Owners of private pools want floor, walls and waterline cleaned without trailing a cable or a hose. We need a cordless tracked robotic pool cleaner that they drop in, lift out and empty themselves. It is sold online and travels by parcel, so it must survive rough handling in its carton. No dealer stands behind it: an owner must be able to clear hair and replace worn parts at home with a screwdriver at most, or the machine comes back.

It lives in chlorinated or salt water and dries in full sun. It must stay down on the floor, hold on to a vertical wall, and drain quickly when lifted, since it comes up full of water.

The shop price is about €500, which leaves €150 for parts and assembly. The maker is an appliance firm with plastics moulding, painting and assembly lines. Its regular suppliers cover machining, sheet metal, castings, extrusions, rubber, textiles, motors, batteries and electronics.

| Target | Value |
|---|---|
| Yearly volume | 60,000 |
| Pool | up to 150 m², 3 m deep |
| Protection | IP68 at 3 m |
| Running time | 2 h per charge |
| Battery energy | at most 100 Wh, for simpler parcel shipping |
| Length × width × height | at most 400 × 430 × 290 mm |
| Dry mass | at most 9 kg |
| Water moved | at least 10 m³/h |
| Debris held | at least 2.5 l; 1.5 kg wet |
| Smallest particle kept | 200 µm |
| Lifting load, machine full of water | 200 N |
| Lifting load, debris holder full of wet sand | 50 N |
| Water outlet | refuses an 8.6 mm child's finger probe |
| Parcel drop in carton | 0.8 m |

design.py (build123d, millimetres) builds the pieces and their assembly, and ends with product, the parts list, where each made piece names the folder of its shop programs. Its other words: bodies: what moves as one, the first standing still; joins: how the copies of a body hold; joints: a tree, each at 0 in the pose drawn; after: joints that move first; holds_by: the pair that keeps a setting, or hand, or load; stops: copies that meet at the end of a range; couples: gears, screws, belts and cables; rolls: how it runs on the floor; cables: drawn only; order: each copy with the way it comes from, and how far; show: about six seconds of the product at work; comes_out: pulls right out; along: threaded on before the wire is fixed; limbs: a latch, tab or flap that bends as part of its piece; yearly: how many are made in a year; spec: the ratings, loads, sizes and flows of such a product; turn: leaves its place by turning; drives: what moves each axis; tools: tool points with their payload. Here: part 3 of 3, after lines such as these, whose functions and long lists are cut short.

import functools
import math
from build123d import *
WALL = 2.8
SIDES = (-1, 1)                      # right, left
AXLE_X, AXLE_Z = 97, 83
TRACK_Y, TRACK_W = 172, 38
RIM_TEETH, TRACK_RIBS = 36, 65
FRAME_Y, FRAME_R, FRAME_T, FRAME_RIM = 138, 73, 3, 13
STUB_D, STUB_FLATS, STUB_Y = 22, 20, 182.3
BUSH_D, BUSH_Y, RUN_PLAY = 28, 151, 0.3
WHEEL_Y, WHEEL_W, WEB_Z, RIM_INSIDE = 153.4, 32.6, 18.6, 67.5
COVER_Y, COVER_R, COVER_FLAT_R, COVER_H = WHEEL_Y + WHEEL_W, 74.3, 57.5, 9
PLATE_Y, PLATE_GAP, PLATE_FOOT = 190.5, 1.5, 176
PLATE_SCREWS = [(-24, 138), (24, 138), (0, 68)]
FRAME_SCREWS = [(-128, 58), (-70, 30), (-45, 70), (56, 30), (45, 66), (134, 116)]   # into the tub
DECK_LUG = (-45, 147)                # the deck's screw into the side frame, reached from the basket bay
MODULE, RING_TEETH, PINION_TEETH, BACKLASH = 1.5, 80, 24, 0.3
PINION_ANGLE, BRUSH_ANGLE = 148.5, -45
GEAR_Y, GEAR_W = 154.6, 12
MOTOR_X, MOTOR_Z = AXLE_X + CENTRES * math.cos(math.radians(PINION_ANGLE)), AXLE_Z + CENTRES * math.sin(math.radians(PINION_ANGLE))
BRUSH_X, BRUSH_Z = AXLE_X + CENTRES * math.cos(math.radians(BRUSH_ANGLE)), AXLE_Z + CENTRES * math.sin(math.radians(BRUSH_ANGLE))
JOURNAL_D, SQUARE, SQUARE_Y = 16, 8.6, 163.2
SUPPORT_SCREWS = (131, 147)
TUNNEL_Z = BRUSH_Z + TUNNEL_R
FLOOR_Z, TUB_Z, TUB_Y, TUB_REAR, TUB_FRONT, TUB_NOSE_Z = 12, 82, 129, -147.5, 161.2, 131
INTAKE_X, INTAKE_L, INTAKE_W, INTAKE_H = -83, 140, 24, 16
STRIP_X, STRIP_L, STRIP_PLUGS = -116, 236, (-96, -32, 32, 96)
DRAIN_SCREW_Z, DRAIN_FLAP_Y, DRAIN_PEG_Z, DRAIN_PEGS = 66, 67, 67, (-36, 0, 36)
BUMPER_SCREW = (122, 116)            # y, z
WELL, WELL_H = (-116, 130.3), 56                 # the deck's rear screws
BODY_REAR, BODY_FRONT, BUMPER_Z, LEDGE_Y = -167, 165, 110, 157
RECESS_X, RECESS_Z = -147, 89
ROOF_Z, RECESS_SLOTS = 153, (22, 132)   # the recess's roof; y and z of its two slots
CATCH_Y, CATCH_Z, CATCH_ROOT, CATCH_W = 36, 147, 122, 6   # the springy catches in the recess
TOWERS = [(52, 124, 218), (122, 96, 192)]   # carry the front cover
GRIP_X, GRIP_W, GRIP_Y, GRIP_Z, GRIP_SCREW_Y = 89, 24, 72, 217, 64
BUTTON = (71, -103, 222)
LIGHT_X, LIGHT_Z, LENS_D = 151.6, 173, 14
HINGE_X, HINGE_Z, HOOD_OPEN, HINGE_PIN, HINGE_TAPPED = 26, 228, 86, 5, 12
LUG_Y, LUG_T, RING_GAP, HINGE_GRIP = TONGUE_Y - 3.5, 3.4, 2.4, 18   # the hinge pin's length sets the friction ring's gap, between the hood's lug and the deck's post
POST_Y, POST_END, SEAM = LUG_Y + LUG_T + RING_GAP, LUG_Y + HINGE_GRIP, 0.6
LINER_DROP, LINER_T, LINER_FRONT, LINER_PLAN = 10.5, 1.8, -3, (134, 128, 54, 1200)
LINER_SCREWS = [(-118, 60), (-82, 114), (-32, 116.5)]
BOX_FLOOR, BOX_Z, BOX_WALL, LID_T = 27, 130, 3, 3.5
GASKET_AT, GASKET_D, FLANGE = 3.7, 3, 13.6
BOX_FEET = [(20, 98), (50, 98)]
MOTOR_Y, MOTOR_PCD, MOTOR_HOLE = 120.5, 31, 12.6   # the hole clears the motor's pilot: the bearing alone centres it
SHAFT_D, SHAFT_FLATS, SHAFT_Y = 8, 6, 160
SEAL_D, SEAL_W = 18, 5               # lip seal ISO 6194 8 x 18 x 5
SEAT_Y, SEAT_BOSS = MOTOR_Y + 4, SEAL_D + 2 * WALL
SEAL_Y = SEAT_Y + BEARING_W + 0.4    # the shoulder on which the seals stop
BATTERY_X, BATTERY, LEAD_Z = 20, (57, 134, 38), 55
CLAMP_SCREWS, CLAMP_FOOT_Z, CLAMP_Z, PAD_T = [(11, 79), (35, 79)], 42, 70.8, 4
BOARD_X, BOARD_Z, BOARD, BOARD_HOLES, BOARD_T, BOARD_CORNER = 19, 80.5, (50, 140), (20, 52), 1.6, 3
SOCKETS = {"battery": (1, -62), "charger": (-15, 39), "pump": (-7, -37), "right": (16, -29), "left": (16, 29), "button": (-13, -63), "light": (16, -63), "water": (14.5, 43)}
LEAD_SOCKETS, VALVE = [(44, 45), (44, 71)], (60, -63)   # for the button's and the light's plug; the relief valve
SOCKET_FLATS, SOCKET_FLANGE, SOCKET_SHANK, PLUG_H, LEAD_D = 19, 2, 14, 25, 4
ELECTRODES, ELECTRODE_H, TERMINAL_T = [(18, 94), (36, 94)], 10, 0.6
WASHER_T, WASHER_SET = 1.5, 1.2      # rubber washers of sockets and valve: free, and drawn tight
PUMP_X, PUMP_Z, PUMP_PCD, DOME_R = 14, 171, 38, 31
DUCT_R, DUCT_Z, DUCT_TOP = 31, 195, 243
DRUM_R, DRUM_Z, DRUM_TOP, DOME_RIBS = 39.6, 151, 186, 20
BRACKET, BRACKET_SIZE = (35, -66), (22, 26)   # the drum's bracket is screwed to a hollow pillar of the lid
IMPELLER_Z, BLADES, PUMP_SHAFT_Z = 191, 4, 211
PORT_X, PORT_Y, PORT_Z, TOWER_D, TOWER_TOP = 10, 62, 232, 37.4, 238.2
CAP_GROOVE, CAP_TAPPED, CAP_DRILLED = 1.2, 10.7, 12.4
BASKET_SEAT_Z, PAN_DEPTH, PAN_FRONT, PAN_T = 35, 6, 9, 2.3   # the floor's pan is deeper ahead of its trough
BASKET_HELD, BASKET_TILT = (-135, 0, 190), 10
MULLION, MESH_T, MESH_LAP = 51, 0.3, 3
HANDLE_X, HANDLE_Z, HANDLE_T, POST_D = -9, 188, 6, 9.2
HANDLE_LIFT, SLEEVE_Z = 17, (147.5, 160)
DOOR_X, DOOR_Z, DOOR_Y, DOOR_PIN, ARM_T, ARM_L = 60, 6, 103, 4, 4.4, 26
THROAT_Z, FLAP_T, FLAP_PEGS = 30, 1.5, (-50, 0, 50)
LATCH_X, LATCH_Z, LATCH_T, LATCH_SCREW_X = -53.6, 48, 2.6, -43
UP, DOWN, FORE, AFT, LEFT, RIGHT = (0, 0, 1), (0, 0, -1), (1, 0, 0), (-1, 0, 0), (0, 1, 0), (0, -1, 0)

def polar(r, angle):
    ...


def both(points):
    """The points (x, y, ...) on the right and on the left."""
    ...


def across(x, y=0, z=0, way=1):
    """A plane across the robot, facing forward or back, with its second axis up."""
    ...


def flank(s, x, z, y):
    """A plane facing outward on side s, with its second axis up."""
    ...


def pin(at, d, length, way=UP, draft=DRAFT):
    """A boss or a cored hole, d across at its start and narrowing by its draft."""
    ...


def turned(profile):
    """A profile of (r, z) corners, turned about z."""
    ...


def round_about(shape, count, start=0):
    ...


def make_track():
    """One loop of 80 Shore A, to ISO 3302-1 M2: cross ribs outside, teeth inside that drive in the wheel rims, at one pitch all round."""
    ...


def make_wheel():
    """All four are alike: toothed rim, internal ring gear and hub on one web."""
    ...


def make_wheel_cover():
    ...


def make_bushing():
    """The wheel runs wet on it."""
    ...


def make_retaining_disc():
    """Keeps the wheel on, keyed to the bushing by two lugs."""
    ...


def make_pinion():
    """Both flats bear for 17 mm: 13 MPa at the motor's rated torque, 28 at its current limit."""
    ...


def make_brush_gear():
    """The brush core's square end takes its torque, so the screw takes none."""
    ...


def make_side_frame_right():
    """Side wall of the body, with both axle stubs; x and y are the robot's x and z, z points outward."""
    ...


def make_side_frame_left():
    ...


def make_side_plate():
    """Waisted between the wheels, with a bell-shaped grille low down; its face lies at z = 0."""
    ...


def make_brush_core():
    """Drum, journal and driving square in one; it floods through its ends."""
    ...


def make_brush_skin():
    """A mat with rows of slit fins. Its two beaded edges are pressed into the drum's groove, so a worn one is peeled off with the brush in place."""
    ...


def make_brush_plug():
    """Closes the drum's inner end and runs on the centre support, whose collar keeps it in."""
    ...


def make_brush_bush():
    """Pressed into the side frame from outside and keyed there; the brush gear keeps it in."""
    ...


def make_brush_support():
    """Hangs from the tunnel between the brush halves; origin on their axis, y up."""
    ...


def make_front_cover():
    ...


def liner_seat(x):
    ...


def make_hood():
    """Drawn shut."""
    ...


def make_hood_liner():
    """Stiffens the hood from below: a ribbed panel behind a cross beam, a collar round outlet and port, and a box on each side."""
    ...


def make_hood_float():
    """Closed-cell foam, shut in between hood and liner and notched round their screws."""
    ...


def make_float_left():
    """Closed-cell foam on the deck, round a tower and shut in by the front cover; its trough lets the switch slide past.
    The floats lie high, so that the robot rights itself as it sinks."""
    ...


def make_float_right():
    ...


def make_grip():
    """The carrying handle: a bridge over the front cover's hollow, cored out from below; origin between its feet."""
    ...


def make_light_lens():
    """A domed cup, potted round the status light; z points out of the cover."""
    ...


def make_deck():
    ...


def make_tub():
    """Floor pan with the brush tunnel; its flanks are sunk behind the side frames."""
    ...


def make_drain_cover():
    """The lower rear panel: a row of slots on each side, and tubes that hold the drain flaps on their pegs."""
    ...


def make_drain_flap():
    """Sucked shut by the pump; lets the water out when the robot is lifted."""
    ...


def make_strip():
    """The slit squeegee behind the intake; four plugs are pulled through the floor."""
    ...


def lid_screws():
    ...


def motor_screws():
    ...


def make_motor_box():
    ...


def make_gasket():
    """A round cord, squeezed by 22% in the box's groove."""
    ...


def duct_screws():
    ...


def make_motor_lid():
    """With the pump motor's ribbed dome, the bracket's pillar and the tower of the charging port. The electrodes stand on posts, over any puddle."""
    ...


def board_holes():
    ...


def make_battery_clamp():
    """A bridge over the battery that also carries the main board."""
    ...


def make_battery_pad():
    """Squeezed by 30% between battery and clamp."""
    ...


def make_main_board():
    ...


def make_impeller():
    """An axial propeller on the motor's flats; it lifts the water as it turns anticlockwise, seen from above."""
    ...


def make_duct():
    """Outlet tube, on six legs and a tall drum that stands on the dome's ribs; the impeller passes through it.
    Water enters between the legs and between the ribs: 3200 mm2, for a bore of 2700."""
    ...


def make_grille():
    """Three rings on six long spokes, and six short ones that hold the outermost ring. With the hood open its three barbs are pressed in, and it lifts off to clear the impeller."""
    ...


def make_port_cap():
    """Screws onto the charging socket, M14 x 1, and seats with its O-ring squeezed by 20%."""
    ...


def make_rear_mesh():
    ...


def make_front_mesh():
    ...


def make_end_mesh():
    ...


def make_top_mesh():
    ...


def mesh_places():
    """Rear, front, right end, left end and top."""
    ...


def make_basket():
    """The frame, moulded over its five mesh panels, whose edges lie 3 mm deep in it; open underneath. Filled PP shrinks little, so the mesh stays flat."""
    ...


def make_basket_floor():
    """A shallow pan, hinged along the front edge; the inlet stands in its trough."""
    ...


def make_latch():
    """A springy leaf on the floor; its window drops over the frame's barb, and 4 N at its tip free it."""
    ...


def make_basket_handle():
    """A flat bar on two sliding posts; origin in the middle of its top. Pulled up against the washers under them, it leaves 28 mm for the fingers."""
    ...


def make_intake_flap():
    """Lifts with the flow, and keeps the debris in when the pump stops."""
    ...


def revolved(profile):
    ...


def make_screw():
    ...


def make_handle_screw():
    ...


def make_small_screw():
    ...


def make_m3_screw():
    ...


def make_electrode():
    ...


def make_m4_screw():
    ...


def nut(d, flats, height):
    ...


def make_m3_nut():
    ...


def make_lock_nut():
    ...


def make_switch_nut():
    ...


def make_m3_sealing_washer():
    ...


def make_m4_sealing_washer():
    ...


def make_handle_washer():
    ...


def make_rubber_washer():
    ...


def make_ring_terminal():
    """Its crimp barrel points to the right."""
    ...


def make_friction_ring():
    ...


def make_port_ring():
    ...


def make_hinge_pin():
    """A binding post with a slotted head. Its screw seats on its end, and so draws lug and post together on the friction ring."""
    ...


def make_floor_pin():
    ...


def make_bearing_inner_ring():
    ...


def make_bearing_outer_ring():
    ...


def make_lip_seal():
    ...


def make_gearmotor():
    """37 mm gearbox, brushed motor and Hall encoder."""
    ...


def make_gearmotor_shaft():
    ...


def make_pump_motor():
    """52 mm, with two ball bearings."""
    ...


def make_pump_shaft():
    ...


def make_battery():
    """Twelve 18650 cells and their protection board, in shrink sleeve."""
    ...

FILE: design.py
def make_desiccant():
    with BuildPart() as sachet:
        Box(30, 14, 8, align=(Align.CENTER, Align.CENTER, Align.MIN))
        fillet(sachet.edges().filter_by(Axis.X), 2.5)
    return sachet.part


def make_relief_valve():
    """A sprung poppet under a cap; the pool's pressure shuts it tighter."""
    with BuildPart() as valve:
        add([turned([(0, -8), (6, -8), (6, 3.5), (7.5, 3.5), (7.5, 9), (6.5, 10), (0, 10)]), nut(8, 17, 3.5)])
    return valve.part


def panel_socket(poles):
    """Hexagon flange, M12 behind the panel and M14 before it."""
    with BuildPart() as socket:
        add([turned([(0, -SOCKET_SHANK), (6, -SOCKET_SHANK), (6, 0), (7, 0), (7, 11), (4.5, 11), (4.5, 3), (0, 3)]), nut(8, SOCKET_FLATS, SOCKET_FLANGE)])
        add(round_about(pin((2.2, 0, 3), 1, 6, UP, 0), poles))
    return socket.part


def make_button_socket():
    return panel_socket(3)


def make_light_socket():
    return panel_socket(4)


def make_charging_socket():
    return panel_socket(2)


def make_lead_plug():
    """Its coupling nut and the grip that is moulded on the lead."""
    return revolved([(7, 0), (8.5, 0), (8.5, 12), (5.5, 12), (5.5, 18), (3.4, PLUG_H), (LEAD_D / 2, PLUG_H), (LEAD_D / 2, 18), (0, 18), (0, 9), (7, 9)])


def make_power_switch():
    return revolved([(0, -24), (6, -24), (6, -14), (8, -14), (8, 0), (9.5, 0), (9.5, 2), (8.5, 3), (6.05, 3), (6.05, -4), (0, -4)])


def make_power_button():
    return revolved([(0, -2.8), (6, -2.8), (6, 4.4), (5, 5), (0, 5.4)])


def make_status_light():
    return revolved([(0, -13), (4.95, -13), (4.85, -3), (2.5, -3), (2.5, -1), (1.4, 0.6), (0, 1)])


# ======================================================================== assembly
def at(point, way=UP):
    return Plane(point, z_dir=way).location


def outward(s, x, z, y, turn=0):
    return flank(s, x, z, y).location * Rot(0, 0, turn)


def facing(s, angle):
    """An angle of the side view, as it is seen from side s."""
    return angle if s < 0 else 180 - angle


if __name__ == "__main__":
    hood = Pos(HINGE_X, 0, HINGE_Z) * Rot(0, HOOD_OPEN, 0) * Pos(-HINGE_X, 0, -HINGE_Z)
    basket = Pos(BASKET_HELD) * Rot(0, -BASKET_TILT, 0)
    axles = [(s, x) for s in SIDES for x in (AXLE_X, -AXLE_X)]      # front right, rear right, front left, rear left
    phase = {AXLE_X: 0, -AXLE_X: 180 / RIM_TEETH}                   # the track has an odd number of teeth
    brushes = [outward(s, BRUSH_X, BRUSH_Z, 0, facing(s, BRUSH_ANGLE)) for s in SIDES]
    pinions = [outward(s, MOTOR_X, MOTOR_Z, 0, facing(s, PINION_ANGLE)) for s in SIDES]
    motor_spots = [outward(s, x, z, SEAT_Y) for s in SIDES for x, z in motor_screws()]
    pump, lid_top = Pos(PUMP_X, 0, 0), BOX_Z + LID_T
    pump_spots = [pump * Pos(*polar(PUMP_PCD / 2, 45 + 90 * k), PUMP_Z + LID_T) for k in range(4)]
    rear_mesh, front_mesh, right_mesh, left_mesh, top_mesh = [basket * place for place in mesh_places()]
    wheel, wheel_cover, bushing, disc, track = make_wheel(), make_wheel_cover(), make_bushing(), make_retaining_disc(), make_track()
    pinion, brush_gear, core, skin, plug, bush = make_pinion(), make_brush_gear(), make_brush_core(), make_brush_skin(), make_brush_plug(), make_brush_bush()
    side_plate, drain_flap, end_mesh = make_side_plate(), make_drain_flap(), make_end_mesh()
    screw, small_screw, m3, m4, m3_washer, m4_washer = make_screw(), make_small_screw(), make_m3_screw(), make_m4_screw(), make_m3_sealing_washer(), make_m4_sealing_washer()
    gearmotor, shaft, inner_ring, outer_ring, seal = make_gearmotor(), make_gearmotor_shaft(), make_bearing_inner_ring(), make_bearing_outer_ring(), make_lip_seal()
    lead_plug, lock_nut, m3_nut, hinge_pin, floor_pin, friction_ring = make_lead_plug(), make_lock_nut(), make_m3_nut(), make_hinge_pin(), make_floor_pin(), make_friction_ring()
    rubber_washer, terminal, electrode, handle_washer, handle_screw = make_rubber_washer(), make_ring_terminal(), make_electrode(), make_handle_washer(), make_handle_screw()
    lid_ports = [Pos(x, y, lid_top + WASHER_SET) for x, y in (*LEAD_SOCKETS, VALVE)]
    panel_places = [Pos(PORT_X, PORT_Y, PORT_Z), *lid_ports]
    handle_posts = [basket * at((HANDLE_X, s * MULLION, SLEEVE_Z[0]), DOWN) for s in SIDES]

    assembly = Compound(children=[
        Location() * make_tub(),  # Tub-1
        Location() * make_deck(),  # Deck-1
        Location() * make_drain_cover(),  # Drain cover-1
        *[across(TUB_REAR, s * DRAIN_FLAP_Y, DRAIN_PEG_Z, -1).location * drain_flap for s in SIDES],  # Drain flap
        Pos(STRIP_X, 0, FLOOR_Z) * make_strip(),  # Squeegee strip-1
        Location() * make_float_right(),  # Float right-1
        Location() * make_float_left(),  # Float left-1
        outward(-1, 0, 0, FRAME_Y) * make_side_frame_right(),  # Side frame right-1
        outward(1, 0, 0, FRAME_Y) * make_side_frame_left(),  # Side frame left-1
        *[outward(s, 0, 0, PLATE_Y) * side_plate for s in SIDES],  # Side plate
        *[outward(s, 0, AXLE_Z, TRACK_Y, facing(s, 0)) * track for s in SIDES],  # Track
        *[outward(s, x, AXLE_Z, BUSH_Y) * bushing for s, x in axles],  # Wheel bushing
        *[outward(s, x, AXLE_Z, WHEEL_Y, phase[x]) * wheel for s, x in axles],  # Wheel
        *[outward(s, x, AXLE_Z, STUB_Y + 0.2) * disc for s, x in axles],  # Retaining disc
        *[outward(s, x, AXLE_Z, COVER_Y, phase[x]) * wheel_cover for s, x in axles],  # Wheel cover
        *[place * Pos(0, 0, GEAR_Y) * pinion for place in pinions],  # Drive pinion
        *[place * Pos(0, 0, GEAR_Y) * brush_gear for place in brushes],  # Brush gear
        *[place * core for place in brushes],  # Brush core
        *[place * skin for place in brushes],  # Brush skin
        *[place * plug for place in brushes],  # Brush plug
        *[place * Pos(0, 0, FRAME_Y) * bush for place in brushes],  # Brush bush
        outward(-1, BRUSH_X, BRUSH_Z, 0) * make_brush_support(),  # Brush support-1

        Location() * make_motor_box(),  # Motor box-1
        Location() * make_motor_lid(),  # Motor box lid-1
        Pos(0, 0, BOX_Z - 2.35 + GASKET_D / 2) * make_gasket(),  # Lid gasket-1
        Pos(BATTERY_X, 0, BOX_FLOOR + BOX_WALL) * make_battery(),  # Battery-1
        Pos(BATTERY_X, 0, CLAMP_Z - PAD_T) * make_battery_pad(),  # Battery pad-1
        Pos(BATTERY_X + 18, 110, BOX_FLOOR + BOX_WALL) * make_desiccant(),  # Desiccant-1
        Location() * make_battery_clamp(),  # Battery clamp-1
        Pos(BOARD_X, 0, BOARD_Z) * make_main_board(),  # Main board-1
        *[outward(s, MOTOR_X, MOTOR_Z, MOTOR_Y) * gearmotor for s in SIDES],  # Gearmotor
        *[place * Pos(0, 0, MOTOR_Y) * shaft for place in pinions],  # Gearmotor shaft
        *[place * Pos(0, 0, SEAT_Y) * inner_ring for place in pinions],  # Bearing inner ring
        *[place * Pos(0, 0, SEAT_Y) * outer_ring for place in pinions],  # Bearing outer ring
        *[place * Pos(0, 0, SEAL_Y + k * SEAL_W) * seal for place in pinions for k in range(2)],  # Lip seal
        *[pump * Pos(0, 0, PUMP_Z + 5 + k * SEAL_W) * seal for k in range(2)],  # Lip seal
        pump * Pos(0, 0, PUMP_Z) * make_pump_motor(),  # Pump motor-1
        pump * Pos(0, 0, PUMP_Z) * make_pump_shaft(),  # Pump shaft-1
        pump * make_impeller(),  # Impeller-1
        pump * make_duct(),  # Pump duct-1
        pump * make_grille(),  # Outlet grille-1
        panel_places[0] * make_charging_socket(),  # Charging socket-1
        lid_ports[0] * make_button_socket(),  # Button socket-1
        lid_ports[1] * make_light_socket(),  # Light socket-1
        lid_ports[2] * make_relief_valve(),  # Relief valve-1
        *[place * Pos(0, 0, -WASHER_SET) * rubber_washer for place in panel_places],  # Socket washer
        *[place * Pos(0, 0, -WASHER_SET - wall - 3) * lock_nut for place, wall in zip(panel_places, (3, LID_T, LID_T, LID_T))],  # Socket nut
        *[place * Pos(0, 0, SOCKET_FLANGE) * lead_plug for place in lid_ports[:2]],  # Lead plug
        Pos(PORT_X, PORT_Y, PORT_Z + SOCKET_FLANGE + CAP_GROOVE / 2) * make_port_ring(),  # Port O-ring-1
        Pos(PORT_X, PORT_Y, PORT_Z + SOCKET_FLANGE) * make_port_cap(),  # Port cap-1

        Location() * make_front_cover(),  # Front cover-1
        Pos(GRIP_X, 0, GRIP_Z) * make_grip(),  # Grip-1
        at((LIGHT_X, 0, LIGHT_Z), FORE) * make_light_lens(),  # Light lens-1
        at((LIGHT_X, 0, LIGHT_Z), FORE) * make_status_light(),  # Status light-1
        Pos(BUTTON) * make_power_switch(),  # Power switch-1
        Pos(BUTTON) * make_power_button(),  # Power button-1
        Pos(BUTTON) * Pos(0, 0, -WALL - 3) * make_switch_nut(),  # Switch nut-1
        hood * make_hood(),  # Hood-1
        hood * make_hood_liner(),  # Hood liner-1
        hood * make_hood_float(),  # Hood float-1
        *[outward(s, HINGE_X, HINGE_Z, LUG_Y) * hinge_pin for s in SIDES],  # Hinge pin
        *[outward(s, HINGE_X, HINGE_Z, POST_Y - RING_GAP / 2) * friction_ring for s in SIDES],  # Friction ring
        *[outward(s, HINGE_X, HINGE_Z, POST_END) * m4 for s in SIDES],  # Hinge screw

        basket * make_basket(),  # Filter basket-1
        rear_mesh * make_rear_mesh(),  # Rear mesh-1
        front_mesh * make_front_mesh(),  # Front mesh-1
        *[place * end_mesh for place in (right_mesh, left_mesh)],  # End mesh
        top_mesh * make_top_mesh(),  # Top mesh-1
        basket * Pos(HANDLE_X, 0, HANDLE_Z) * make_basket_handle(),  # Basket handle-1
        basket * make_basket_floor(),  # Basket floor-1
        basket * make_latch(),  # Basket latch-1
        basket * Pos(0, 0, THROAT_Z) * make_intake_flap(),  # Intake flap-1

        *[basket * outward(s, DOOR_X, DOOR_Z, DOOR_Y + 0.2 + ARM_T - 10) * floor_pin for s in SIDES],  # Floor pin

        *[outward(s, x, z, FRAME_Y + FRAME_T) * screw for s in SIDES for x, z in FRAME_SCREWS],  # Frame screw
        *[at((DECK_LUG[0], s * (FRAME_Y - 0.3 - WALL), DECK_LUG[1]), (0, -s, 0)) * screw for s in SIDES],  # Lug screw
        *[at((-s * x, s * (PLATE_FOOT - WALL), z), (0, -s, 0)) * screw for s in SIDES for x, z in PLATE_SCREWS],  # Plate screw
        *[outward(s, x, AXLE_Z, STUB_Y + 0.2 + WALL) * screw for s, x in axles],  # Wheel screw
        *[place * Pos(0, 0, SQUARE_Y + 2) * screw for place in brushes],  # Brush screw
        *[Pos(x, 0, TUNNEL_Z + WALL) * screw for x in SUPPORT_SCREWS],  # Support screw
        at((TUB_REAR - 12.5 - WALL, 0, DRAIN_SCREW_Z), AFT) * screw,  # Drain screw-1
        *[Pos(x, y, TUB_Z + WALL) * screw for x, y in both([WELL])],  # Deck screw
        *[at((BODY_FRONT - 0.8, s * BUMPER_SCREW[0], BUMPER_SCREW[1]), FORE) * screw for s in SIDES],  # Bumper screw
        *[at((x, y, z - WALL), DOWN) * screw for x, y, z in both(TOWERS)],  # Cover screw
        *[at((GRIP_X, s * GRIP_SCREW_Y, GRIP_Z - WALL), DOWN) * screw for s in SIDES],  # Grip screw
        *[at((x, y, FLOOR_Z + 3), DOWN) * screw for x, y in both(BOX_FEET)],  # Box screw
        *[Pos(x, y, lid_top) * screw for x, y in lid_screws()],  # Lid screw
        *[Pos(x, y, CLAMP_FOOT_Z + WALL) * screw for x, y in both(CLAMP_SCREWS)],  # Clamp screw
        *[Pos(x, y, DRUM_Z + WALL) * screw for x, y in (*duct_screws(), BRACKET)],  # Duct screw
        *[place * handle_washer for place in handle_posts],  # Handle washer
        *[place * Pos(0, 0, 1) * handle_screw for place in handle_posts],  # Handle screw
        *[Pos(x, y, BOARD_Z + BOARD_T) * small_screw for x, y in board_holes()],  # Board screw
        *[hood * at((x, y, liner_seat(x) - LINER_T), DOWN) * small_screw for x, y in both(LINER_SCREWS)],  # Liner screw
        basket * at((LATCH_SCREW_X, 0, 0.1 - PAN_DEPTH - LATCH_T), DOWN) * small_screw,  # Latch screw-1
        *[place * m3_washer for place in motor_spots + [Pos(x, y, lid_top + ELECTRODE_H) for x, y in ELECTRODES]],  # Sealing washer M3
        *[place * Pos(0, 0, 1) * m3 for place in motor_spots],  # Gearmotor screw
        *[Pos(x, y, lid_top + ELECTRODE_H + 1) * electrode for x, y in ELECTRODES],  # Water electrode
        *[Pos(x, y, BOX_Z - TERMINAL_T) * terminal for x, y in ELECTRODES],  # Ring terminal
        *[Pos(x, y, BOX_Z - TERMINAL_T - 2.4) * m3_nut for x, y in ELECTRODES],  # Electrode nut
        *[place * Pos(0, 0, SHAFT_Y + WALL) * m3 for place in pinions],  # Pinion screw, thread lock
        pump * Pos(0, 0, PUMP_SHAFT_Z + WALL) * m3,  # Impeller screw, thread lock-1
        *[place * m4_washer for place in pump_spots],  # Sealing washer M4
        *[place * Pos(0, 0, 1) * m4 for place in pump_spots],  # Pump screw
    ])


# ======================================================================== product
def copies(name, *numbers):
    return [f"{name}-{k}" for k in numbers]


def first(name, count):
    return copies(name, *range(1, count + 1))


def made(name, material, finish, **more):
    return {name: {"folder": name.lower().replace(" ", "_"), "material": material, "finish": finish, **more}}


def stainless(size, *names):
    return {name: {"bought": size, "material": "stainless steel 316", "finish": "stainless steel"} for name in names}


def thread(d, pitch, z0, z1, male=False, x=0, y=0):
    return {"male": male, "d": d, "pitch": pitch, "from": [x, y, z0], "to": [x, y, z1]}


def face_threads(circle, d, pitch):
    return [thread(d, pitch, 0, -8, False, *polar(circle / 2, 45 + 90 * k)) for k in range(4)]


def in_basket(x, y, z):
    c, s = polar(1, BASKET_TILT)
    return [BASKET_HELD[0] + x * c - z * s, y, BASKET_HELD[2] + x * s + z * c]


def put(names, way, travel=30, **more):
    return {"put": [names] if isinstance(names, str) else names, "from": list(way), "travel": travel, **more}


def wire(d, colour, *points):
    return {"d": d, "finish": colour + " rubber", "through": [["frame", list(p[:3]), *([list(p[3])] if len(p) > 3 else [])] for p in points]}


BLACK, GREY, WHITE = "#2b2b2d plastic", "#86888d paint", "#f1f1f1 plastic"
GEARMOTOR = "planetary gear motor 37 mm, brushed DC 24 V 10 W, 71:1, 75 rpm, 0.9 N m, with Hall encoder and suppression capacitors"
PUMP_MOTOR = "brushed DC motor 52 mm, 24 V 40 W, 3000 rpm, 0.125 N m, two ball bearings, with suppression capacitors"
SWITCH = "push button switch 16 mm IP68 to 5 m, momentary, operating force 8 N, 36 V 2 A, potted on its lead"      # 3 m of water press its plunger with 3.3 N
SOCKET_THREADS = [thread(14, 1, 11, SOCKET_FLANGE, True), thread(12, 1.5, 0, -SOCKET_SHANK, True)]
NAMES = {-1: "right", 1: "left"}
RATIO = RING_TEETH / PINION_TEETH
CATCH_BEND, LATCH_BEND = 4, 6
SWING = (INTAKE_X - BASKET_HELD[0]) / polar(1, BASKET_TILT)[1]
SWING_Z = BASKET_HELD[2] - polar(SWING, BASKET_TILT)[0]
DROP = SWING_Z + SWING - BASKET_SEAT_Z
TILTED = (-polar(1, BASKET_TILT)[1], 0, polar(1, BASKET_TILT)[0])   # the basket's own up
UNTILTED = tuple(-v for v in TILTED)
HOOD_IN = (-polar(1, HOOD_OPEN)[1], 0, -polar(1, HOOD_OPEN)[0])     # toward the open hood's inside
BOARD_TOP = BOARD_Z + BOARD_T


def pad_of(socket, dx=0, dy=0):
    """The last two points of a wire that comes down into one of the board's sockets."""
    x, y = SOCKETS[socket]
    return [(BOARD_X + x + dx, y + dy, z, DOWN) for z in (BOARD_TOP + 13, BOARD_TOP)]


def battery_wire(d, colour, dx):
    x, y = BOARD_X + SOCKETS["battery"][0] + dx, SOCKETS["battery"][1]
    return wire(d, colour, (x, -BATTERY[1] / 2, LEAD_Z, RIGHT), (x, y - 19, LEAD_Z + 14, UP), (x, y - 19, BOARD_TOP + 15, UP), (x, y - 9.5, BOARD_TOP + 24.5, LEFT), *pad_of("battery", dx))


def gearmotor_wire(s, d, colour, dy):
    return wire(d, colour, (MOTOR_X - 17, SOCKETS[NAMES[s]][1] + dy / 2, MOTOR_Z, AFT), *pad_of(NAMES[s], 0, dy))


def service_loop(s, x):
    """A loop that hangs beside the battery on side s: with it, the lid lies next to the box while its leads are plugged in."""
    out, back = (0, s, 0), (0, -s, 0)
    return [(x, s * y, z, way) for y, z, way in ((100, 114, out), (111, 103, DOWN), (111, 62, DOWN), (101, 52, back), (91, 62, UP), (91, 99, UP), (81, 109, back))]


def pump_wire(colour, dx):
    return wire(2, colour, (BOARD_X + SOCKETS["pump"][0] + dx, -25.8, BOARD_TOP + 26, RIGHT), *service_loop(-1, 26 + dx), *pad_of("pump", dx))


def charger_wire(colour, dx):
    return wire(1.7, colour, *[(PORT_X + dx, PORT_Y, z, DOWN) for z in (PORT_Z - SOCKET_SHANK, BOX_Z)], *service_loop(1, 20 + dx), *pad_of("charger", dx))


def electrode_wire(colour, spot, dx):
    x, y = spot[0], spot[1] - 9.5
    return wire(1.3, colour, (x, y, BOX_Z - 1.4, RIGHT), (x, y - 8, BOX_Z - 9.4, DOWN), *service_loop(1, 33 + dx), *pad_of("water", dx))


def leads(k, socket, lane, *route):
    """From the front cover to a plug on the lid, with a loop in the nose that lets the top be lifted off; and from its socket, past the pump motor, to the board."""
    (x, y), flange = LEAD_SOCKETS[k], BOX_Z + LID_T + WASHER_SET
    plug = [(x, y, flange + SOCKET_FLANGE + z, DOWN) for z in (PLUG_H, 18)]
    z = flange - SOCKET_SHANK
    inside = [(x, y, z, DOWN), (x - 7, y - 7, z - 10, (-1, -1, 0)), (37, 24, z - 10 + 3 * k, RIGHT), (44, 0, z - 10 + 3 * k, RIGHT), (lane, -50, 114, RIGHT)]
    return [wire(LEAD_D, "black", *route, (x + 14, y, 176, AFT), *plug), wire(2.4, "grey", *inside, *service_loop(-1, lane), *pad_of(socket))]


def side_steps(s):
    """Side frame, gears, wheels and track of one side."""
    k, out, frame = (s + 3) // 2, (0, s, 0), f"Side frame {NAMES[s]}-1"
    wheels = (2 * k - 1, 2 * k)
    return [
        {"group": f"{NAMES[s]} side", "steps": [{"put": [frame]}, put(f"Brush bush-{k}", out), put(f"Side plate-{k}", out), put(copies("Plate screw", 3 * k - 2, 3 * k - 1, 3 * k), (0, -s, 0), 60)]},
        put(f"@{NAMES[s]} side", out, 60), put(copies("Frame screw", *range(6 * k - 5, 6 * k + 1)), out, 70),
        {"put": [f"Lug screw-{k}"], "path": [[0, -s * 40, 0], [-70, 0, 0], [0, 0, 280]]},
        put([f"Drive pinion-{k}", f"Brush gear-{k}"], out, 60), put([f"Pinion screw, thread lock-{k}", f"Brush screw-{k}"], out, 50),
        put(copies("Wheel bushing", *wheels), out, 50), put(copies("Wheel", *wheels), out, 50), put(copies("Retaining disc", *wheels), out), put(copies("Wheel screw", *wheels), out),
        {"put": [f"Track-{k}"], "in_place": "wound"},      # the closed loop is stretched over the wheels from the side
        put(copies("Wheel cover", *wheels), out)]


def motor_steps(s):
    k, out = (s + 3) // 2, (0, s, 0)
    four = range(4 * k - 3, 4 * k + 1)
    return [put([f"Bearing outer ring-{k}", f"Bearing inner ring-{k}"], out, 45),
            {"put": [f"Gearmotor-{k}", f"Gearmotor shaft-{k}"], "path": [[0, -s * 42, 0], [0, 0, 60]]},
            put(copies("Sealing washer M3", *four), out), put(copies("Gearmotor screw", *four), out), put(f"Lip seal-{2 * k - 1}", out, 45), put(f"Lip seal-{2 * k}", out, 45)]


def brush_steps(s):
    k = (s + 3) // 2
    return [{"group": f"{NAMES[s]} brush", "steps": [{"put": [f"Brush core-{k}"]}, put(f"Brush skin-{k}", (0, s, 0), 170), put(f"Brush plug-{k}", (0, -s, 0))]}, put(f"@{NAMES[s]} brush", (0, s, 0))]


product = {
    "name": "Cordless tracked robotic pool cleaner",
    "yearly": 60000,
    "pieces": {
        **made("Tub", "ASA", BLACK), **made("Deck", "ASA", BLACK), **made("Drain cover", "ASA", BLACK),
        **made("Drain flap", "rubber EPDM", "black rubber"), **made("Squeegee strip", "TPE", "black rubber"),
        **made("Float right", "foam", "black foam"), **made("Float left", "foam", "black foam"), **made("Hood float", "foam", "black foam"),
        **made("Side frame right", "ASA", BLACK), **made("Side frame left", "ASA", BLACK), **made("Side plate", "ASA", BLACK),
        **made("Track", "rubber EPDM", "black rubber"), **made("Wheel", "PC-ABS", BLACK), **made("Wheel cover", "ASA", BLACK),
        **made("Wheel bushing", "acetal (POM)", WHITE), **made("Retaining disc", "acetal (POM)", WHITE),
        **made("Drive pinion", "acetal (POM)", WHITE), **made("Brush gear", "acetal (POM)", WHITE),
        **made("Brush core", "ASA", BLACK), **made("Brush skin", "TPE", "black rubber"), **made("Brush plug", "ASA", BLACK),
        **made("Brush bush", "acetal (POM)", WHITE), **made("Brush support", "acetal (POM)", BLACK),
        **made("Motor box", "PC-ABS V0", BLACK), **made("Motor box lid", "PC-ABS V0", BLACK), **made("Lid gasket", "silicone", "#b8482e rubber"),
        **made("Battery clamp", "PC-ABS V0", BLACK), **made("Battery pad", "foam", "black foam"), **made("Main board", "FR4", "green"),
        **made("Impeller", "PA6-GF30", BLACK), **made("Pump duct", "ASA", BLACK), **made("Outlet grille", "ASA", BLACK),
        **made("Port cap", "ASA", "#55565a plastic", threads=[thread(14, 1, CAP_GROOVE, CAP_TAPPED)]),
        **made("Front cover", "ASA", GREY, inside=BLACK), **made("Grip", "ASA", GREY), **made("Light lens", "acrylic", "clear"),
        **made("Hood", "ASA", GREY, inside=BLACK), **made("Hood liner", "ASA", BLACK),
        **made("Filter basket", "PP-GF30", WHITE), **made("Basket floor", "PP", WHITE), **made("Basket handle", "PP", WHITE), **made("Basket latch", "acetal (POM)", "#b9bbbe plastic"),
        **made("Intake flap", "silicone", "white rubber"),
        **{name: entry for side in ("Rear", "Front", "End", "Top") for name, entry in made(f"{side} mesh", "fabric", "#d5d8dc fabric").items()},
        "Gearmotor": {"bought": GEARMOTOR, "finish": "steel", "grams": 420, "threads": face_threads(MOTOR_PCD, 3, 0.5)},
        "Gearmotor shaft": {"bought": GEARMOTOR, "material": "stainless steel 316", "finish": "stainless steel", "grams": 22, "threads": [thread(3, 0.5, SHAFT_Y - MOTOR_Y, SHAFT_Y - MOTOR_Y - 10)]},
        "Pump motor": {"bought": PUMP_MOTOR, "finish": "steel", "grams": 660, "threads": face_threads(PUMP_PCD, 4, 0.7)},
        "Pump shaft": {"bought": PUMP_MOTOR, "material": "stainless steel 316", "finish": "stainless steel", "grams": 22, "threads": [thread(3, 0.5, PUMP_SHAFT_Z - PUMP_Z, PUMP_SHAFT_Z - PUMP_Z - 10)]},
        "Battery": {"bought": "lithium-ion battery pack 6S2P 21.6 V 4.6 Ah with protection board and thermistor", "finish": "blue plastic", "grams": 650},
        "Bearing inner ring": {"bought": "BEARING 688"}, "Bearing outer ring": {"bought": "BEARING 688"},
        "Lip seal": {"bought": "radial shaft lip seal 8 x 18 x 5, NBR, stainless spring", "material": "rubber NBR", "finish": "black rubber", "grams": 1.5},
        "Socket nut": {"bought": "thin lock nut M12 x 1.5", "material": "PA6", "finish": "black plastic", "threads": [thread(12, 1.5, 0, 3)]},
        "Socket washer": {"bought": "flat rubber sealing washer M12, 12 x 15 x 1.5", "material": "rubber EPDM", "finish": "black rubber"},
        "Relief valve": {"bought": "battery box relief valve M12 x 1.5, IP68, opens outward at 0.3 bar", "material": "PA6", "finish": "black plastic", "grams": 3, "threads": [thread(12, 1.5, 0, -8, True)]},
        "Ring terminal": {"bought": "crimp ring terminal M3, tinned copper", "material": "copper", "finish": "zinc steel"},
        "Charging socket": {"bought": "DC charging socket IP68, 2 poles, 30 V 5 A, M12 x 1.5 panel thread, M14 x 1 cap thread", "material": "PC", "finish": "black plastic", "grams": 6, "threads": SOCKET_THREADS},
        **{f"{use} socket": {"bought": f"panel socket IP68, keyed, {poles} poles, 30 V 2 A, M12 x 1.5 panel thread, M14 x 1 coupling thread", "material": "PC", "finish": "black plastic", "grams": 6,
                             "threads": SOCKET_THREADS} for use, poles in (("Button", 3), ("Light", 4))},      # their plugs can't be swapped
        "Desiccant": {"bought": "silica gel sachet 3 g, self-adhesive", "finish": "white plastic", "grams": 3},
        "Lead plug": {"bought": "cable plug IP68, keyed, 30 V 2 A, M14 x 1 coupling nut, moulded on its lead", "material": "PVC", "finish": "black plastic", "grams": 4, "threads": [thread(14, 1, 0, 9)]},
        "Port O-ring": {"bought": "ORING 14x1.5", "material": "rubber EPDM"}, "Friction ring": {"bought": "ORING 8x3", "material": "rubber EPDM"},
        "Status light": {"bought": "potted RGB LED indicator 10 mm, 3 V 20 mA, with 4-core lead", "material": "PC", "finish": "#3c8cff plastic", "grams": 3},
        "Power switch": {"bought": SWITCH, "material": "PA6-GF30", "finish": "black plastic", "grams": 9, "threads": [thread(16, 1, 0, -14, True)]},
        "Power button": {"bought": SWITCH, "material": "PA6-GF30", "finish": "#19a58a plastic", "grams": 1},
        "Switch nut": {"bought": "panel nut M16 x 1", "material": "PA6", "finish": "black plastic", "threads": [thread(16, 1, 0, 3)]},
        "Sealing washer M3": {"bought": "bonded sealing washer M3, stainless with EPDM", "material": "stainless steel 316", "finish": "stainless steel"},
        "Sealing washer M4": {"bought": "bonded sealing washer M4, stainless with EPDM", "material": "stainless steel 316", "finish": "stainless steel"},
        **stainless("TAPPING 3.5x13", *(f"{use} screw" for use in "Frame Lug Plate Wheel Brush Support Drain Deck Bumper Cover Grip Box Lid Clamp Duct".split())),
        **stainless("TAPPING 2.9x9.5", "Board screw", "Liner screw", "Latch screw"), **stainless("TAPPING 4.2x13", "Handle screw"),
        **stainless("ISO7045 M3x20", "Water electrode"),      # an electrode is a plain screw through the lid
        # Screws through the sealed walls have a nylon patch, and get 0.25 N m (M3) or 0.45 N m (M4): 14 MPa under the washer, which the plastic bears for good
        **stainless("ISO7045 M3x10", "Gearmotor screw"), **stainless("ISO7045 M4x10", "Pump screw"),
        **stainless("ISO7045 M3x10", "Pinion screw, thread lock", "Impeller screw, thread lock"),      # with a nylon patch, since they turn
        **stainless("ISO4032 M3", "Electrode nut"), **stainless("large washer ISO 7093 M4, 4.3 x 12 x 1", "Handle washer"),
        "Hinge pin": {"bought": "binding post M4, barrel 5 x 18, slotted head", "material": "stainless steel 316", "finish": "stainless steel", "threads": [thread(4, 0.7, HINGE_GRIP, HINGE_GRIP - HINGE_TAPPED)]},
        **stainless("ISO7045 M4x10", "Hinge screw"),      # with a nylon patch
        **stainless("grooved pin ISO 8745 4 x 10", "Floor pin"),
    },
    "bodies": {
        "frame": ["Tub-1"],
        **{f"{end} wheel {NAMES[s]}": [f"Wheel-{k}", f"Wheel cover-{k}"] for s, end, k in ((-1, "front", 1), (-1, "rear", 2), (1, "front", 3), (1, "rear", 4))},
        **{f"pinion {NAMES[s]}": [f"{name}-{k}" for name in ("Gearmotor shaft", "Bearing inner ring", "Drive pinion", "Pinion screw, thread lock")] for k, s in enumerate(SIDES, 1)},
        **{f"brush {NAMES[s]}": [f"Brush {name}-{k}" for name in ("core", "skin", "plug", "gear", "screw")] for k, s in enumerate(SIDES, 1)},
        "impeller": ["Pump shaft-1", "Impeller-1", "Impeller screw, thread lock-1"],
        "hood": ["Hood-1", "Hood liner-1", "Hood float-1", *first("Liner screw", 6), *first("Friction ring", 2)],
        "basket": ["Filter basket-1", "Rear mesh-1", "Front mesh-1", *first("End mesh", 2), "Top mesh-1"],
        "basket handle": ["Basket handle-1", *first("Handle washer", 2), *first("Handle screw", 2)],
        "basket floor": ["Basket floor-1", "Basket latch-1", "Latch screw-1", "Intake flap-1", *first("Floor pin", 2)],
        "button": ["Power button-1"],
    },
    "joins": [
        *[[f"Wheel cover-{k}", f"Wheel-{k}", "snap"] for k in range(1, 5)],
        *[join for k, s in enumerate(SIDES, 1) for join in (
            [f"Brush bush-{k}", f"Side frame {NAMES[s]}-1", "press"], [f"Brush plug-{k}", f"Brush core-{k}", "snap"], [f"Brush skin-{k}", f"Brush core-{k}", "press"],
            [f"Bearing outer ring-{k}", "Motor box-1", "press"], [f"Bearing inner ring-{k}", f"Gearmotor shaft-{k}", "press"],
            [f"Lip seal-{2 * k - 1}", "Motor box-1", "press"], [f"Lip seal-{2 * k}", "Motor box-1", "press"], [f"Lip seal-{k + 4}", "Motor box lid-1", "press"],
            [f"Floor pin-{k}", "Basket floor-1", "press"])],
        ["Squeegee strip-1", "Tub-1", "snap"], ["Outlet grille-1", "Pump duct-1", "snap"], ["Battery pad-1", "Battery-1", "glue"], ["Desiccant-1", "Motor box-1", "glue"], ["Intake flap-1", "Basket floor-1", "snap"],
        ["Light lens-1", "Front cover-1", "glue"], ["Status light-1", "Light lens-1", "glue"],
        *[[mesh, "Filter basket-1", "overmould"] for mesh in ("Rear mesh-1", "Front mesh-1", "End mesh-1", "End mesh-2", "Top mesh-1")],
    ],
    "joints": [
        *[{"name": f"{name} {NAMES[s]}", "type": "hinge", "on": "frame", "moves": f"{name} {NAMES[s]}", "at": [x, s * y, z], "axis": [0, 1, 0]}
          for s in SIDES for name, x, y, z in (("front wheel", AXLE_X, TRACK_Y, AXLE_Z), ("rear wheel", -AXLE_X, TRACK_Y, AXLE_Z), ("pinion", MOTOR_X, MOTOR_Y + 6, MOTOR_Z), ("brush", BRUSH_X, FRAME_Y + 6, BRUSH_Z))],
        {"name": "impeller", "type": "hinge", "on": "frame", "moves": "impeller", "at": [PUMP_X, 0, PUMP_Z], "axis": [0, 0, 1]},
        {"name": "basket", "type": "turn-slide", "on": "frame", "moves": "basket", "at": [INTAKE_X, 0, SWING_Z], "axis": [0, 0, 1], "about": [0, 1, 0],
         "range": {"slide": [-DROP, 0], "turn": [-40, BASKET_TILT]}, "after": {"basket.turn": BASKET_TILT}, "comes_out": True, "holds_by": "hand"},
        {"name": "basket floor", "type": "hinge", "on": "basket", "moves": "basket floor", "at": in_basket(DOOR_X, 0, DOOR_Z), "axis": [0, -1, 0], "range": [0, 90],
         "after": {"basket.turn": -40, "latch": LATCH_BEND}, "holds_by": ["Basket latch-1", "Filter basket-1"]},
        {"name": "basket handle", "type": "slide", "on": "basket", "moves": "basket handle", "at": in_basket(HANDLE_X, 0, SLEEVE_Z[1]), "axis": list(TILTED), "range": [-HANDLE_LIFT, 0], "holds_by": "posed"},
        {"name": "hood", "type": "hinge", "on": "frame", "moves": "hood", "at": [HINGE_X, 0, HINGE_Z], "axis": [0, 1, 0], "range": [-HOOD_OPEN, 0],
         "after": {"basket.turn": BASKET_TILT, "basket.slide": -DROP, "basket handle": -HANDLE_LIFT, "catch right": CATCH_BEND, "catch left": CATCH_BEND}, "holds_by": ["Friction ring-1", "Deck-1"]},
        {"name": "button", "type": "slide", "on": "frame", "moves": "button", "at": list(BUTTON), "axis": [0, 0, -1], "range": [0, 1.2]},
    ],
    "limbs": [
        *[{"name": f"catch {NAMES[s]}", "of": "Deck-1", "box": [[RECESS_X - 4, s * CATCH_Y - 3.4, CATCH_ROOT + 0.5], [RECESS_X + 5, s * CATCH_Y + 3.4, ROOF_Z + 5]],
           "at": [RECESS_X + 1.2, s * CATCH_Y, CATCH_ROOT + 0.5], "axis": [0, 1, 0], "range": [0, CATCH_BEND]} for s in SIDES],
        {"name": "latch", "of": "Basket latch-1", "box": [[LATCH_X - 5, -12, 19], [LATCH_X + 1, 12, 66]], "at": in_basket(LATCH_X - 1, 0, 19), "axis": [0, -1, 0], "range": [0, LATCH_BEND]},
        {"name": "intake flap", "of": "Intake flap-1", "box": [[-18, -76, -1], [15, 76, FLAP_T + 1]], "at": in_basket(15, 0, THROAT_Z + FLAP_T), "axis": [0, 1, 0], "range": [0, 55]},
    ],
    "stops": [{"joint": "hood", "at": 0, "between": ["Hood-1", "Deck-1"]}, {"joint": "hood", "at": -HOOD_OPEN, "between": ["Hood-1", "Deck-1"]},
              *[{"joint": "basket floor", "at": end, "between": ["Basket floor-1", "Filter basket-1"]} for end in (0, 90)],
              {"joint": "basket handle", "at": 0, "between": ["Handle washer-1", "Filter basket-1"]}, {"joint": "basket handle", "at": -HANDLE_LIFT, "between": ["Basket handle-1", "Filter basket-1"]}],
    "couples": [couple for k, s in enumerate(SIDES, 1) for couple in (
        {"follows": f"pinion {NAMES[s]}", "drive": f"front wheel {NAMES[s]}", "ratio": RATIO, "between": [f"Drive pinion-{k}", f"Wheel-{2 * k - 1}"]},
        {"follows": f"brush {NAMES[s]}", "drive": f"front wheel {NAMES[s]}", "ratio": RATIO, "between": [f"Brush gear-{k}", f"Wheel-{2 * k - 1}"]},
        {"follows": f"rear wheel {NAMES[s]}", "drive": f"front wheel {NAMES[s]}", "between": [f"Wheel-{2 * k}", f"Wheel-{2 * k - 1}"], "belt": f"Track-{k}"})],
    # A track: 0.9 N m through 80:24 at 90%, and 6 N m at the bridge's 1.5 A; 0.2 m/s. The pump is run at 2400 rpm and 0.12 N m, and gives 0.19 N m at its bridge's 3 A:
    # about 12 m3/h, with a clean mesh two thirds of it through the basket and the rest through the seams.
    "drives": [*[{"joint": f"front wheel {NAMES[s]}", "by": [f"Gearmotor-{k}", f"Gearmotor shaft-{k}"], "rated": 2.7, "peak": 6, "speed": 135} for k, s in enumerate(SIDES, 1)],
               {"joint": "impeller", "by": ["Pump motor-1", "Pump shaft-1"], "rated": 0.125, "peak": 0.19, "speed": 16800}],
    "tools": [{"on": "Basket floor-1", "at": in_basket(-30, 0, 0), "payload_kg": 1.5}],      # 3 litres of wet leaves and sand, an estimate
    "rolls": {"along": [1, 0, 0], "wheels": [["front wheel right", "Wheel-1"], ["front wheel left", "Wheel-3"]], "driven_by": "front wheel right"},
    # Rails: 21.6 V (25.2 V full) from the battery through its protection board, a 7 A fuse and the main MOSFET, 2.1 A mean (46 W), 6.1 A with all three motors stalled,
    # under 0.1 mA switched off; 3.3 V, 0.5 A from the board's step-down converter, which that rail or the charger feeds.
    # Charging: 25.2 V, 1.5 A from the socket through a 3 A fuse, a diode and a MOSFET that is on only from 0 to 45 C in the pack, on two wires down the port's tower.
    # Each gearmotor: a DRV8871 bridge limited to 1.5 A, on two wires; its Hall encoder: 3.3 V and two controller inputs, on a 4-core lead to the same plug.
    # Pump: a DRV8874 bridge limited to 3 A, 1.9 A running, on two wires; the controller reads its current, and stops it within a second when it jams or runs dry.
    # Battery thermistor and two water electrodes: analogue inputs, one wire each; no motor runs while the electrodes are dry.
    # Button: it works the main MOSFET through an LTC2954, and held for 1.5 s cuts all drives without the controller; status light: three outputs;
    # each on a lead to its own socket in the lid. Gyroscope and radio are on the board.
    "cables": [
        battery_wire(2.2, "red", -3.96), battery_wire(2.2, "black", 0), battery_wire(1.3, "white", 3.96),
        pump_wire("black", -1.98), pump_wire("red", 1.98), charger_wire("red", -1.25), charger_wire("black", 1.25),
        *[gearmotor_wire(s, *core) for s in SIDES for core in ((1.3, "red", -6.25), (1.3, "black", -3.75), (2.4, "grey", 2.5))],
        electrode_wire("yellow", ELECTRODES[0], -1), electrode_wire("blue", ELECTRODES[1], 1),
        *leads(0, "button", 19, (*BUTTON[:2], BUTTON[2] - 24, DOWN), (71, -82, 177, LEFT), (71, -60, 170, (0, 1, -0.5)), (92, -36, 154, FORE), (116, -36, 146, FORE),
               (140, -6, 142, LEFT), (116, 24, 146, AFT), (92, 30, 156, (-1, 0.4, 0.6))),
        *leads(1, "light", 35, (LIGHT_X - 13, 0, LIGHT_Z, AFT), (96, 0, 177, AFT), (76, 0, 162, DOWN), (92, 6, 147, (1, 0.4, 0)), (116, 12, 138, (1, 0.3, 0)),
               (138, 36, 136, LEFT), (116, 58, 142, AFT), (90, 62, 154, (-1, 0.2, 0.7))),
    ],
    "spec": {"grams": 8000, "size": [None, 390, None], "volts": 21.6, "watts": 65, "ip": 68, "depth_m": 3, "run_hours": 2,
             "flows": [{"of": "water", "bar": 0.03, "in": [INTAKE_X, 0, FLOOR_Z + 2], "out": [PUMP_X + polar(16.2, 30)[0], polar(16.2, 30)[1], DUCT_TOP - 3], "bore": 5.6}],
             "loads": [{"on": "Grip-1", "newtons": 200, "way": [0, 0, 1]},      # lifted out full of water
                       {"on": "Basket handle-1", "newtons": 50, "way": list(TILTED)}]},      # a basket full of wet sand
    "order": [
        {"put": ["Tub-1"]}, put("Squeegee strip-1", DOWN), put(first("Drain flap", 2), AFT), put("Drain cover-1", AFT), put("Drain screw-1", AFT),
        {"group": "brushes", "steps": [{"put": ["Brush support-1"]}, *brush_steps(-1), *brush_steps(1)]},
        put("@brushes", FORE, 120), put(first("Support screw", 2), UP),
        {"group": "motor unit", "steps": [
            {"put": ["Motor box-1"]}, put(["Battery-1", "Desiccant-1"], UP, 110), put("Battery pad-1", UP, 70), put("Battery clamp-1", UP, 100), put(first("Clamp screw", 4), UP, 110),
            put("Main board-1", UP, 60), put(first("Board screw", 4), UP, 70), *motor_steps(-1), *motor_steps(1), put("Lid gasket-1", UP),
            {"group": "lid", "steps": [
                {"put": ["Motor box lid-1"]}, put(["Pump motor-1", "Pump shaft-1"], DOWN, 100), put(first("Sealing washer M4", 4), UP, 45), put(first("Pump screw", 4), UP, 55),
                put("Lip seal-5", UP, 45), put("Lip seal-6", UP, 45),
                put(copies("Sealing washer M3", 9, 10), UP), put(first("Water electrode", 2), UP, 40), put(first("Ring terminal", 2), DOWN), put(first("Electrode nut", 2), DOWN),
                put(first("Socket washer", 4), UP), put(["Charging socket-1", "Button socket-1", "Light socket-1", "Relief valve-1"], UP), put(first("Socket nut", 4), DOWN, 120),
                put("Port O-ring-1", UP), put("Port cap-1", UP)]},
            put("@lid", UP, 60), put(first("Lid screw", len(lid_screws())), UP), put("Pump duct-1", UP, 100), put(first("Duct screw", 4), UP, 110),
            put("Impeller-1", UP, 60), put("Impeller screw, thread lock-1", UP, 50), put("Outlet grille-1", UP)]},
        put("@motor unit", UP, 130), put(first("Box screw", 4), DOWN),
        {"group": "top", "steps": [
            {"put": ["Deck-1"]}, put(["Float right-1", "Float left-1"], UP, 50),
            {"group": "front", "steps": [{"put": ["Front cover-1"]}, put("Grip-1", UP), put(first("Grip screw", 2), DOWN, 70),
                                         put(["Power switch-1", "Power button-1"], UP, 45), put("Switch nut-1", DOWN, 70),
                                         {"group": "light", "steps": [{"put": ["Light lens-1"]}, put("Status light-1", AFT)]}, put("@light", FORE)]},
            {"group": "hood", "steps": [{"put": ["Hood-1"]}, put("Hood float-1", HOOD_IN, 120), put("Hood liner-1", HOOD_IN, 120), put(first("Liner screw", 6), HOOD_IN, 120),
                                        put("Friction ring-1", RIGHT), put("Friction ring-2", LEFT)]},
            put("@hood", UP, 70), *[{"put": [f"Hinge pin-{k}"], "path": [[0, -s * 25, 0], [-220, 0, 0]]} for k, s in enumerate(SIDES, 1)],
            put("Hinge screw-1", RIGHT, 70), put("Hinge screw-2", LEFT, 70),
            {"put": ["@front"], "path": [[0, 0, 2], [180, 0, 0]]}, put(first("Cover screw", 4), DOWN, 120)]},
        put(first("Lead plug", 2), UP),      # they hang on the front cover's leads, and are plugged in while the top is held over the tub
        put("@top", UP, 180), put(first("Deck screw", 2), UP, 100), put(first("Bumper screw", 2), FORE),
        *side_steps(-1), *side_steps(1),
        {"group": "basket", "steps": [
            {"put": ["Rear mesh-1", "Front mesh-1", *first("End mesh", 2), "Top mesh-1"]}, put("Filter basket-1", TILTED, 200),      # the frame is moulded over them
            put("Basket handle-1", TILTED, 40), put(first("Handle washer", 2), UNTILTED, 180), put(first("Handle screw", 2), UNTILTED, 180),
            {"group": "floor", "steps": [{"put": ["Basket floor-1"]}, put("Intake flap-1", TILTED), put("Basket latch-1", UNTILTED, 80), put("Latch screw-1", UNTILTED)]}, put("@floor", UNTILTED, 50),
            put("Floor pin-1", (0, -1, 0)), put("Floor pin-2", (0, 1, 0))]},
        put("@basket", (-1, 0, 0.3), 150),
    ],
    "show": [
        {"move": {"basket.turn": BASKET_TILT}, "seconds": 0.5}, {"move": {"basket.slide": -DROP, "catch right": CATCH_BEND, "catch left": CATCH_BEND}, "seconds": 0.8},
        {"move": {"basket handle": -HANDLE_LIFT}, "seconds": 0.2}, {"move": {"hood": -HOOD_OPEN}, "seconds": 0.9}, {"move": {"catch right": 0, "catch left": 0, "button": 1.2}, "seconds": 0.2},
        {"move": {"button": 0, "impeller": 360, "intake flap": 40}, "light": True, "seconds": 0.2},
        {"move": {"front wheel right": 270, "front wheel left": 270, "impeller": 3240}, "seconds": 2, "steady": True},
        {"move": {"front wheel right": 135, "front wheel left": 135, "impeller": 4680}, "seconds": 1, "steady": True}],
}
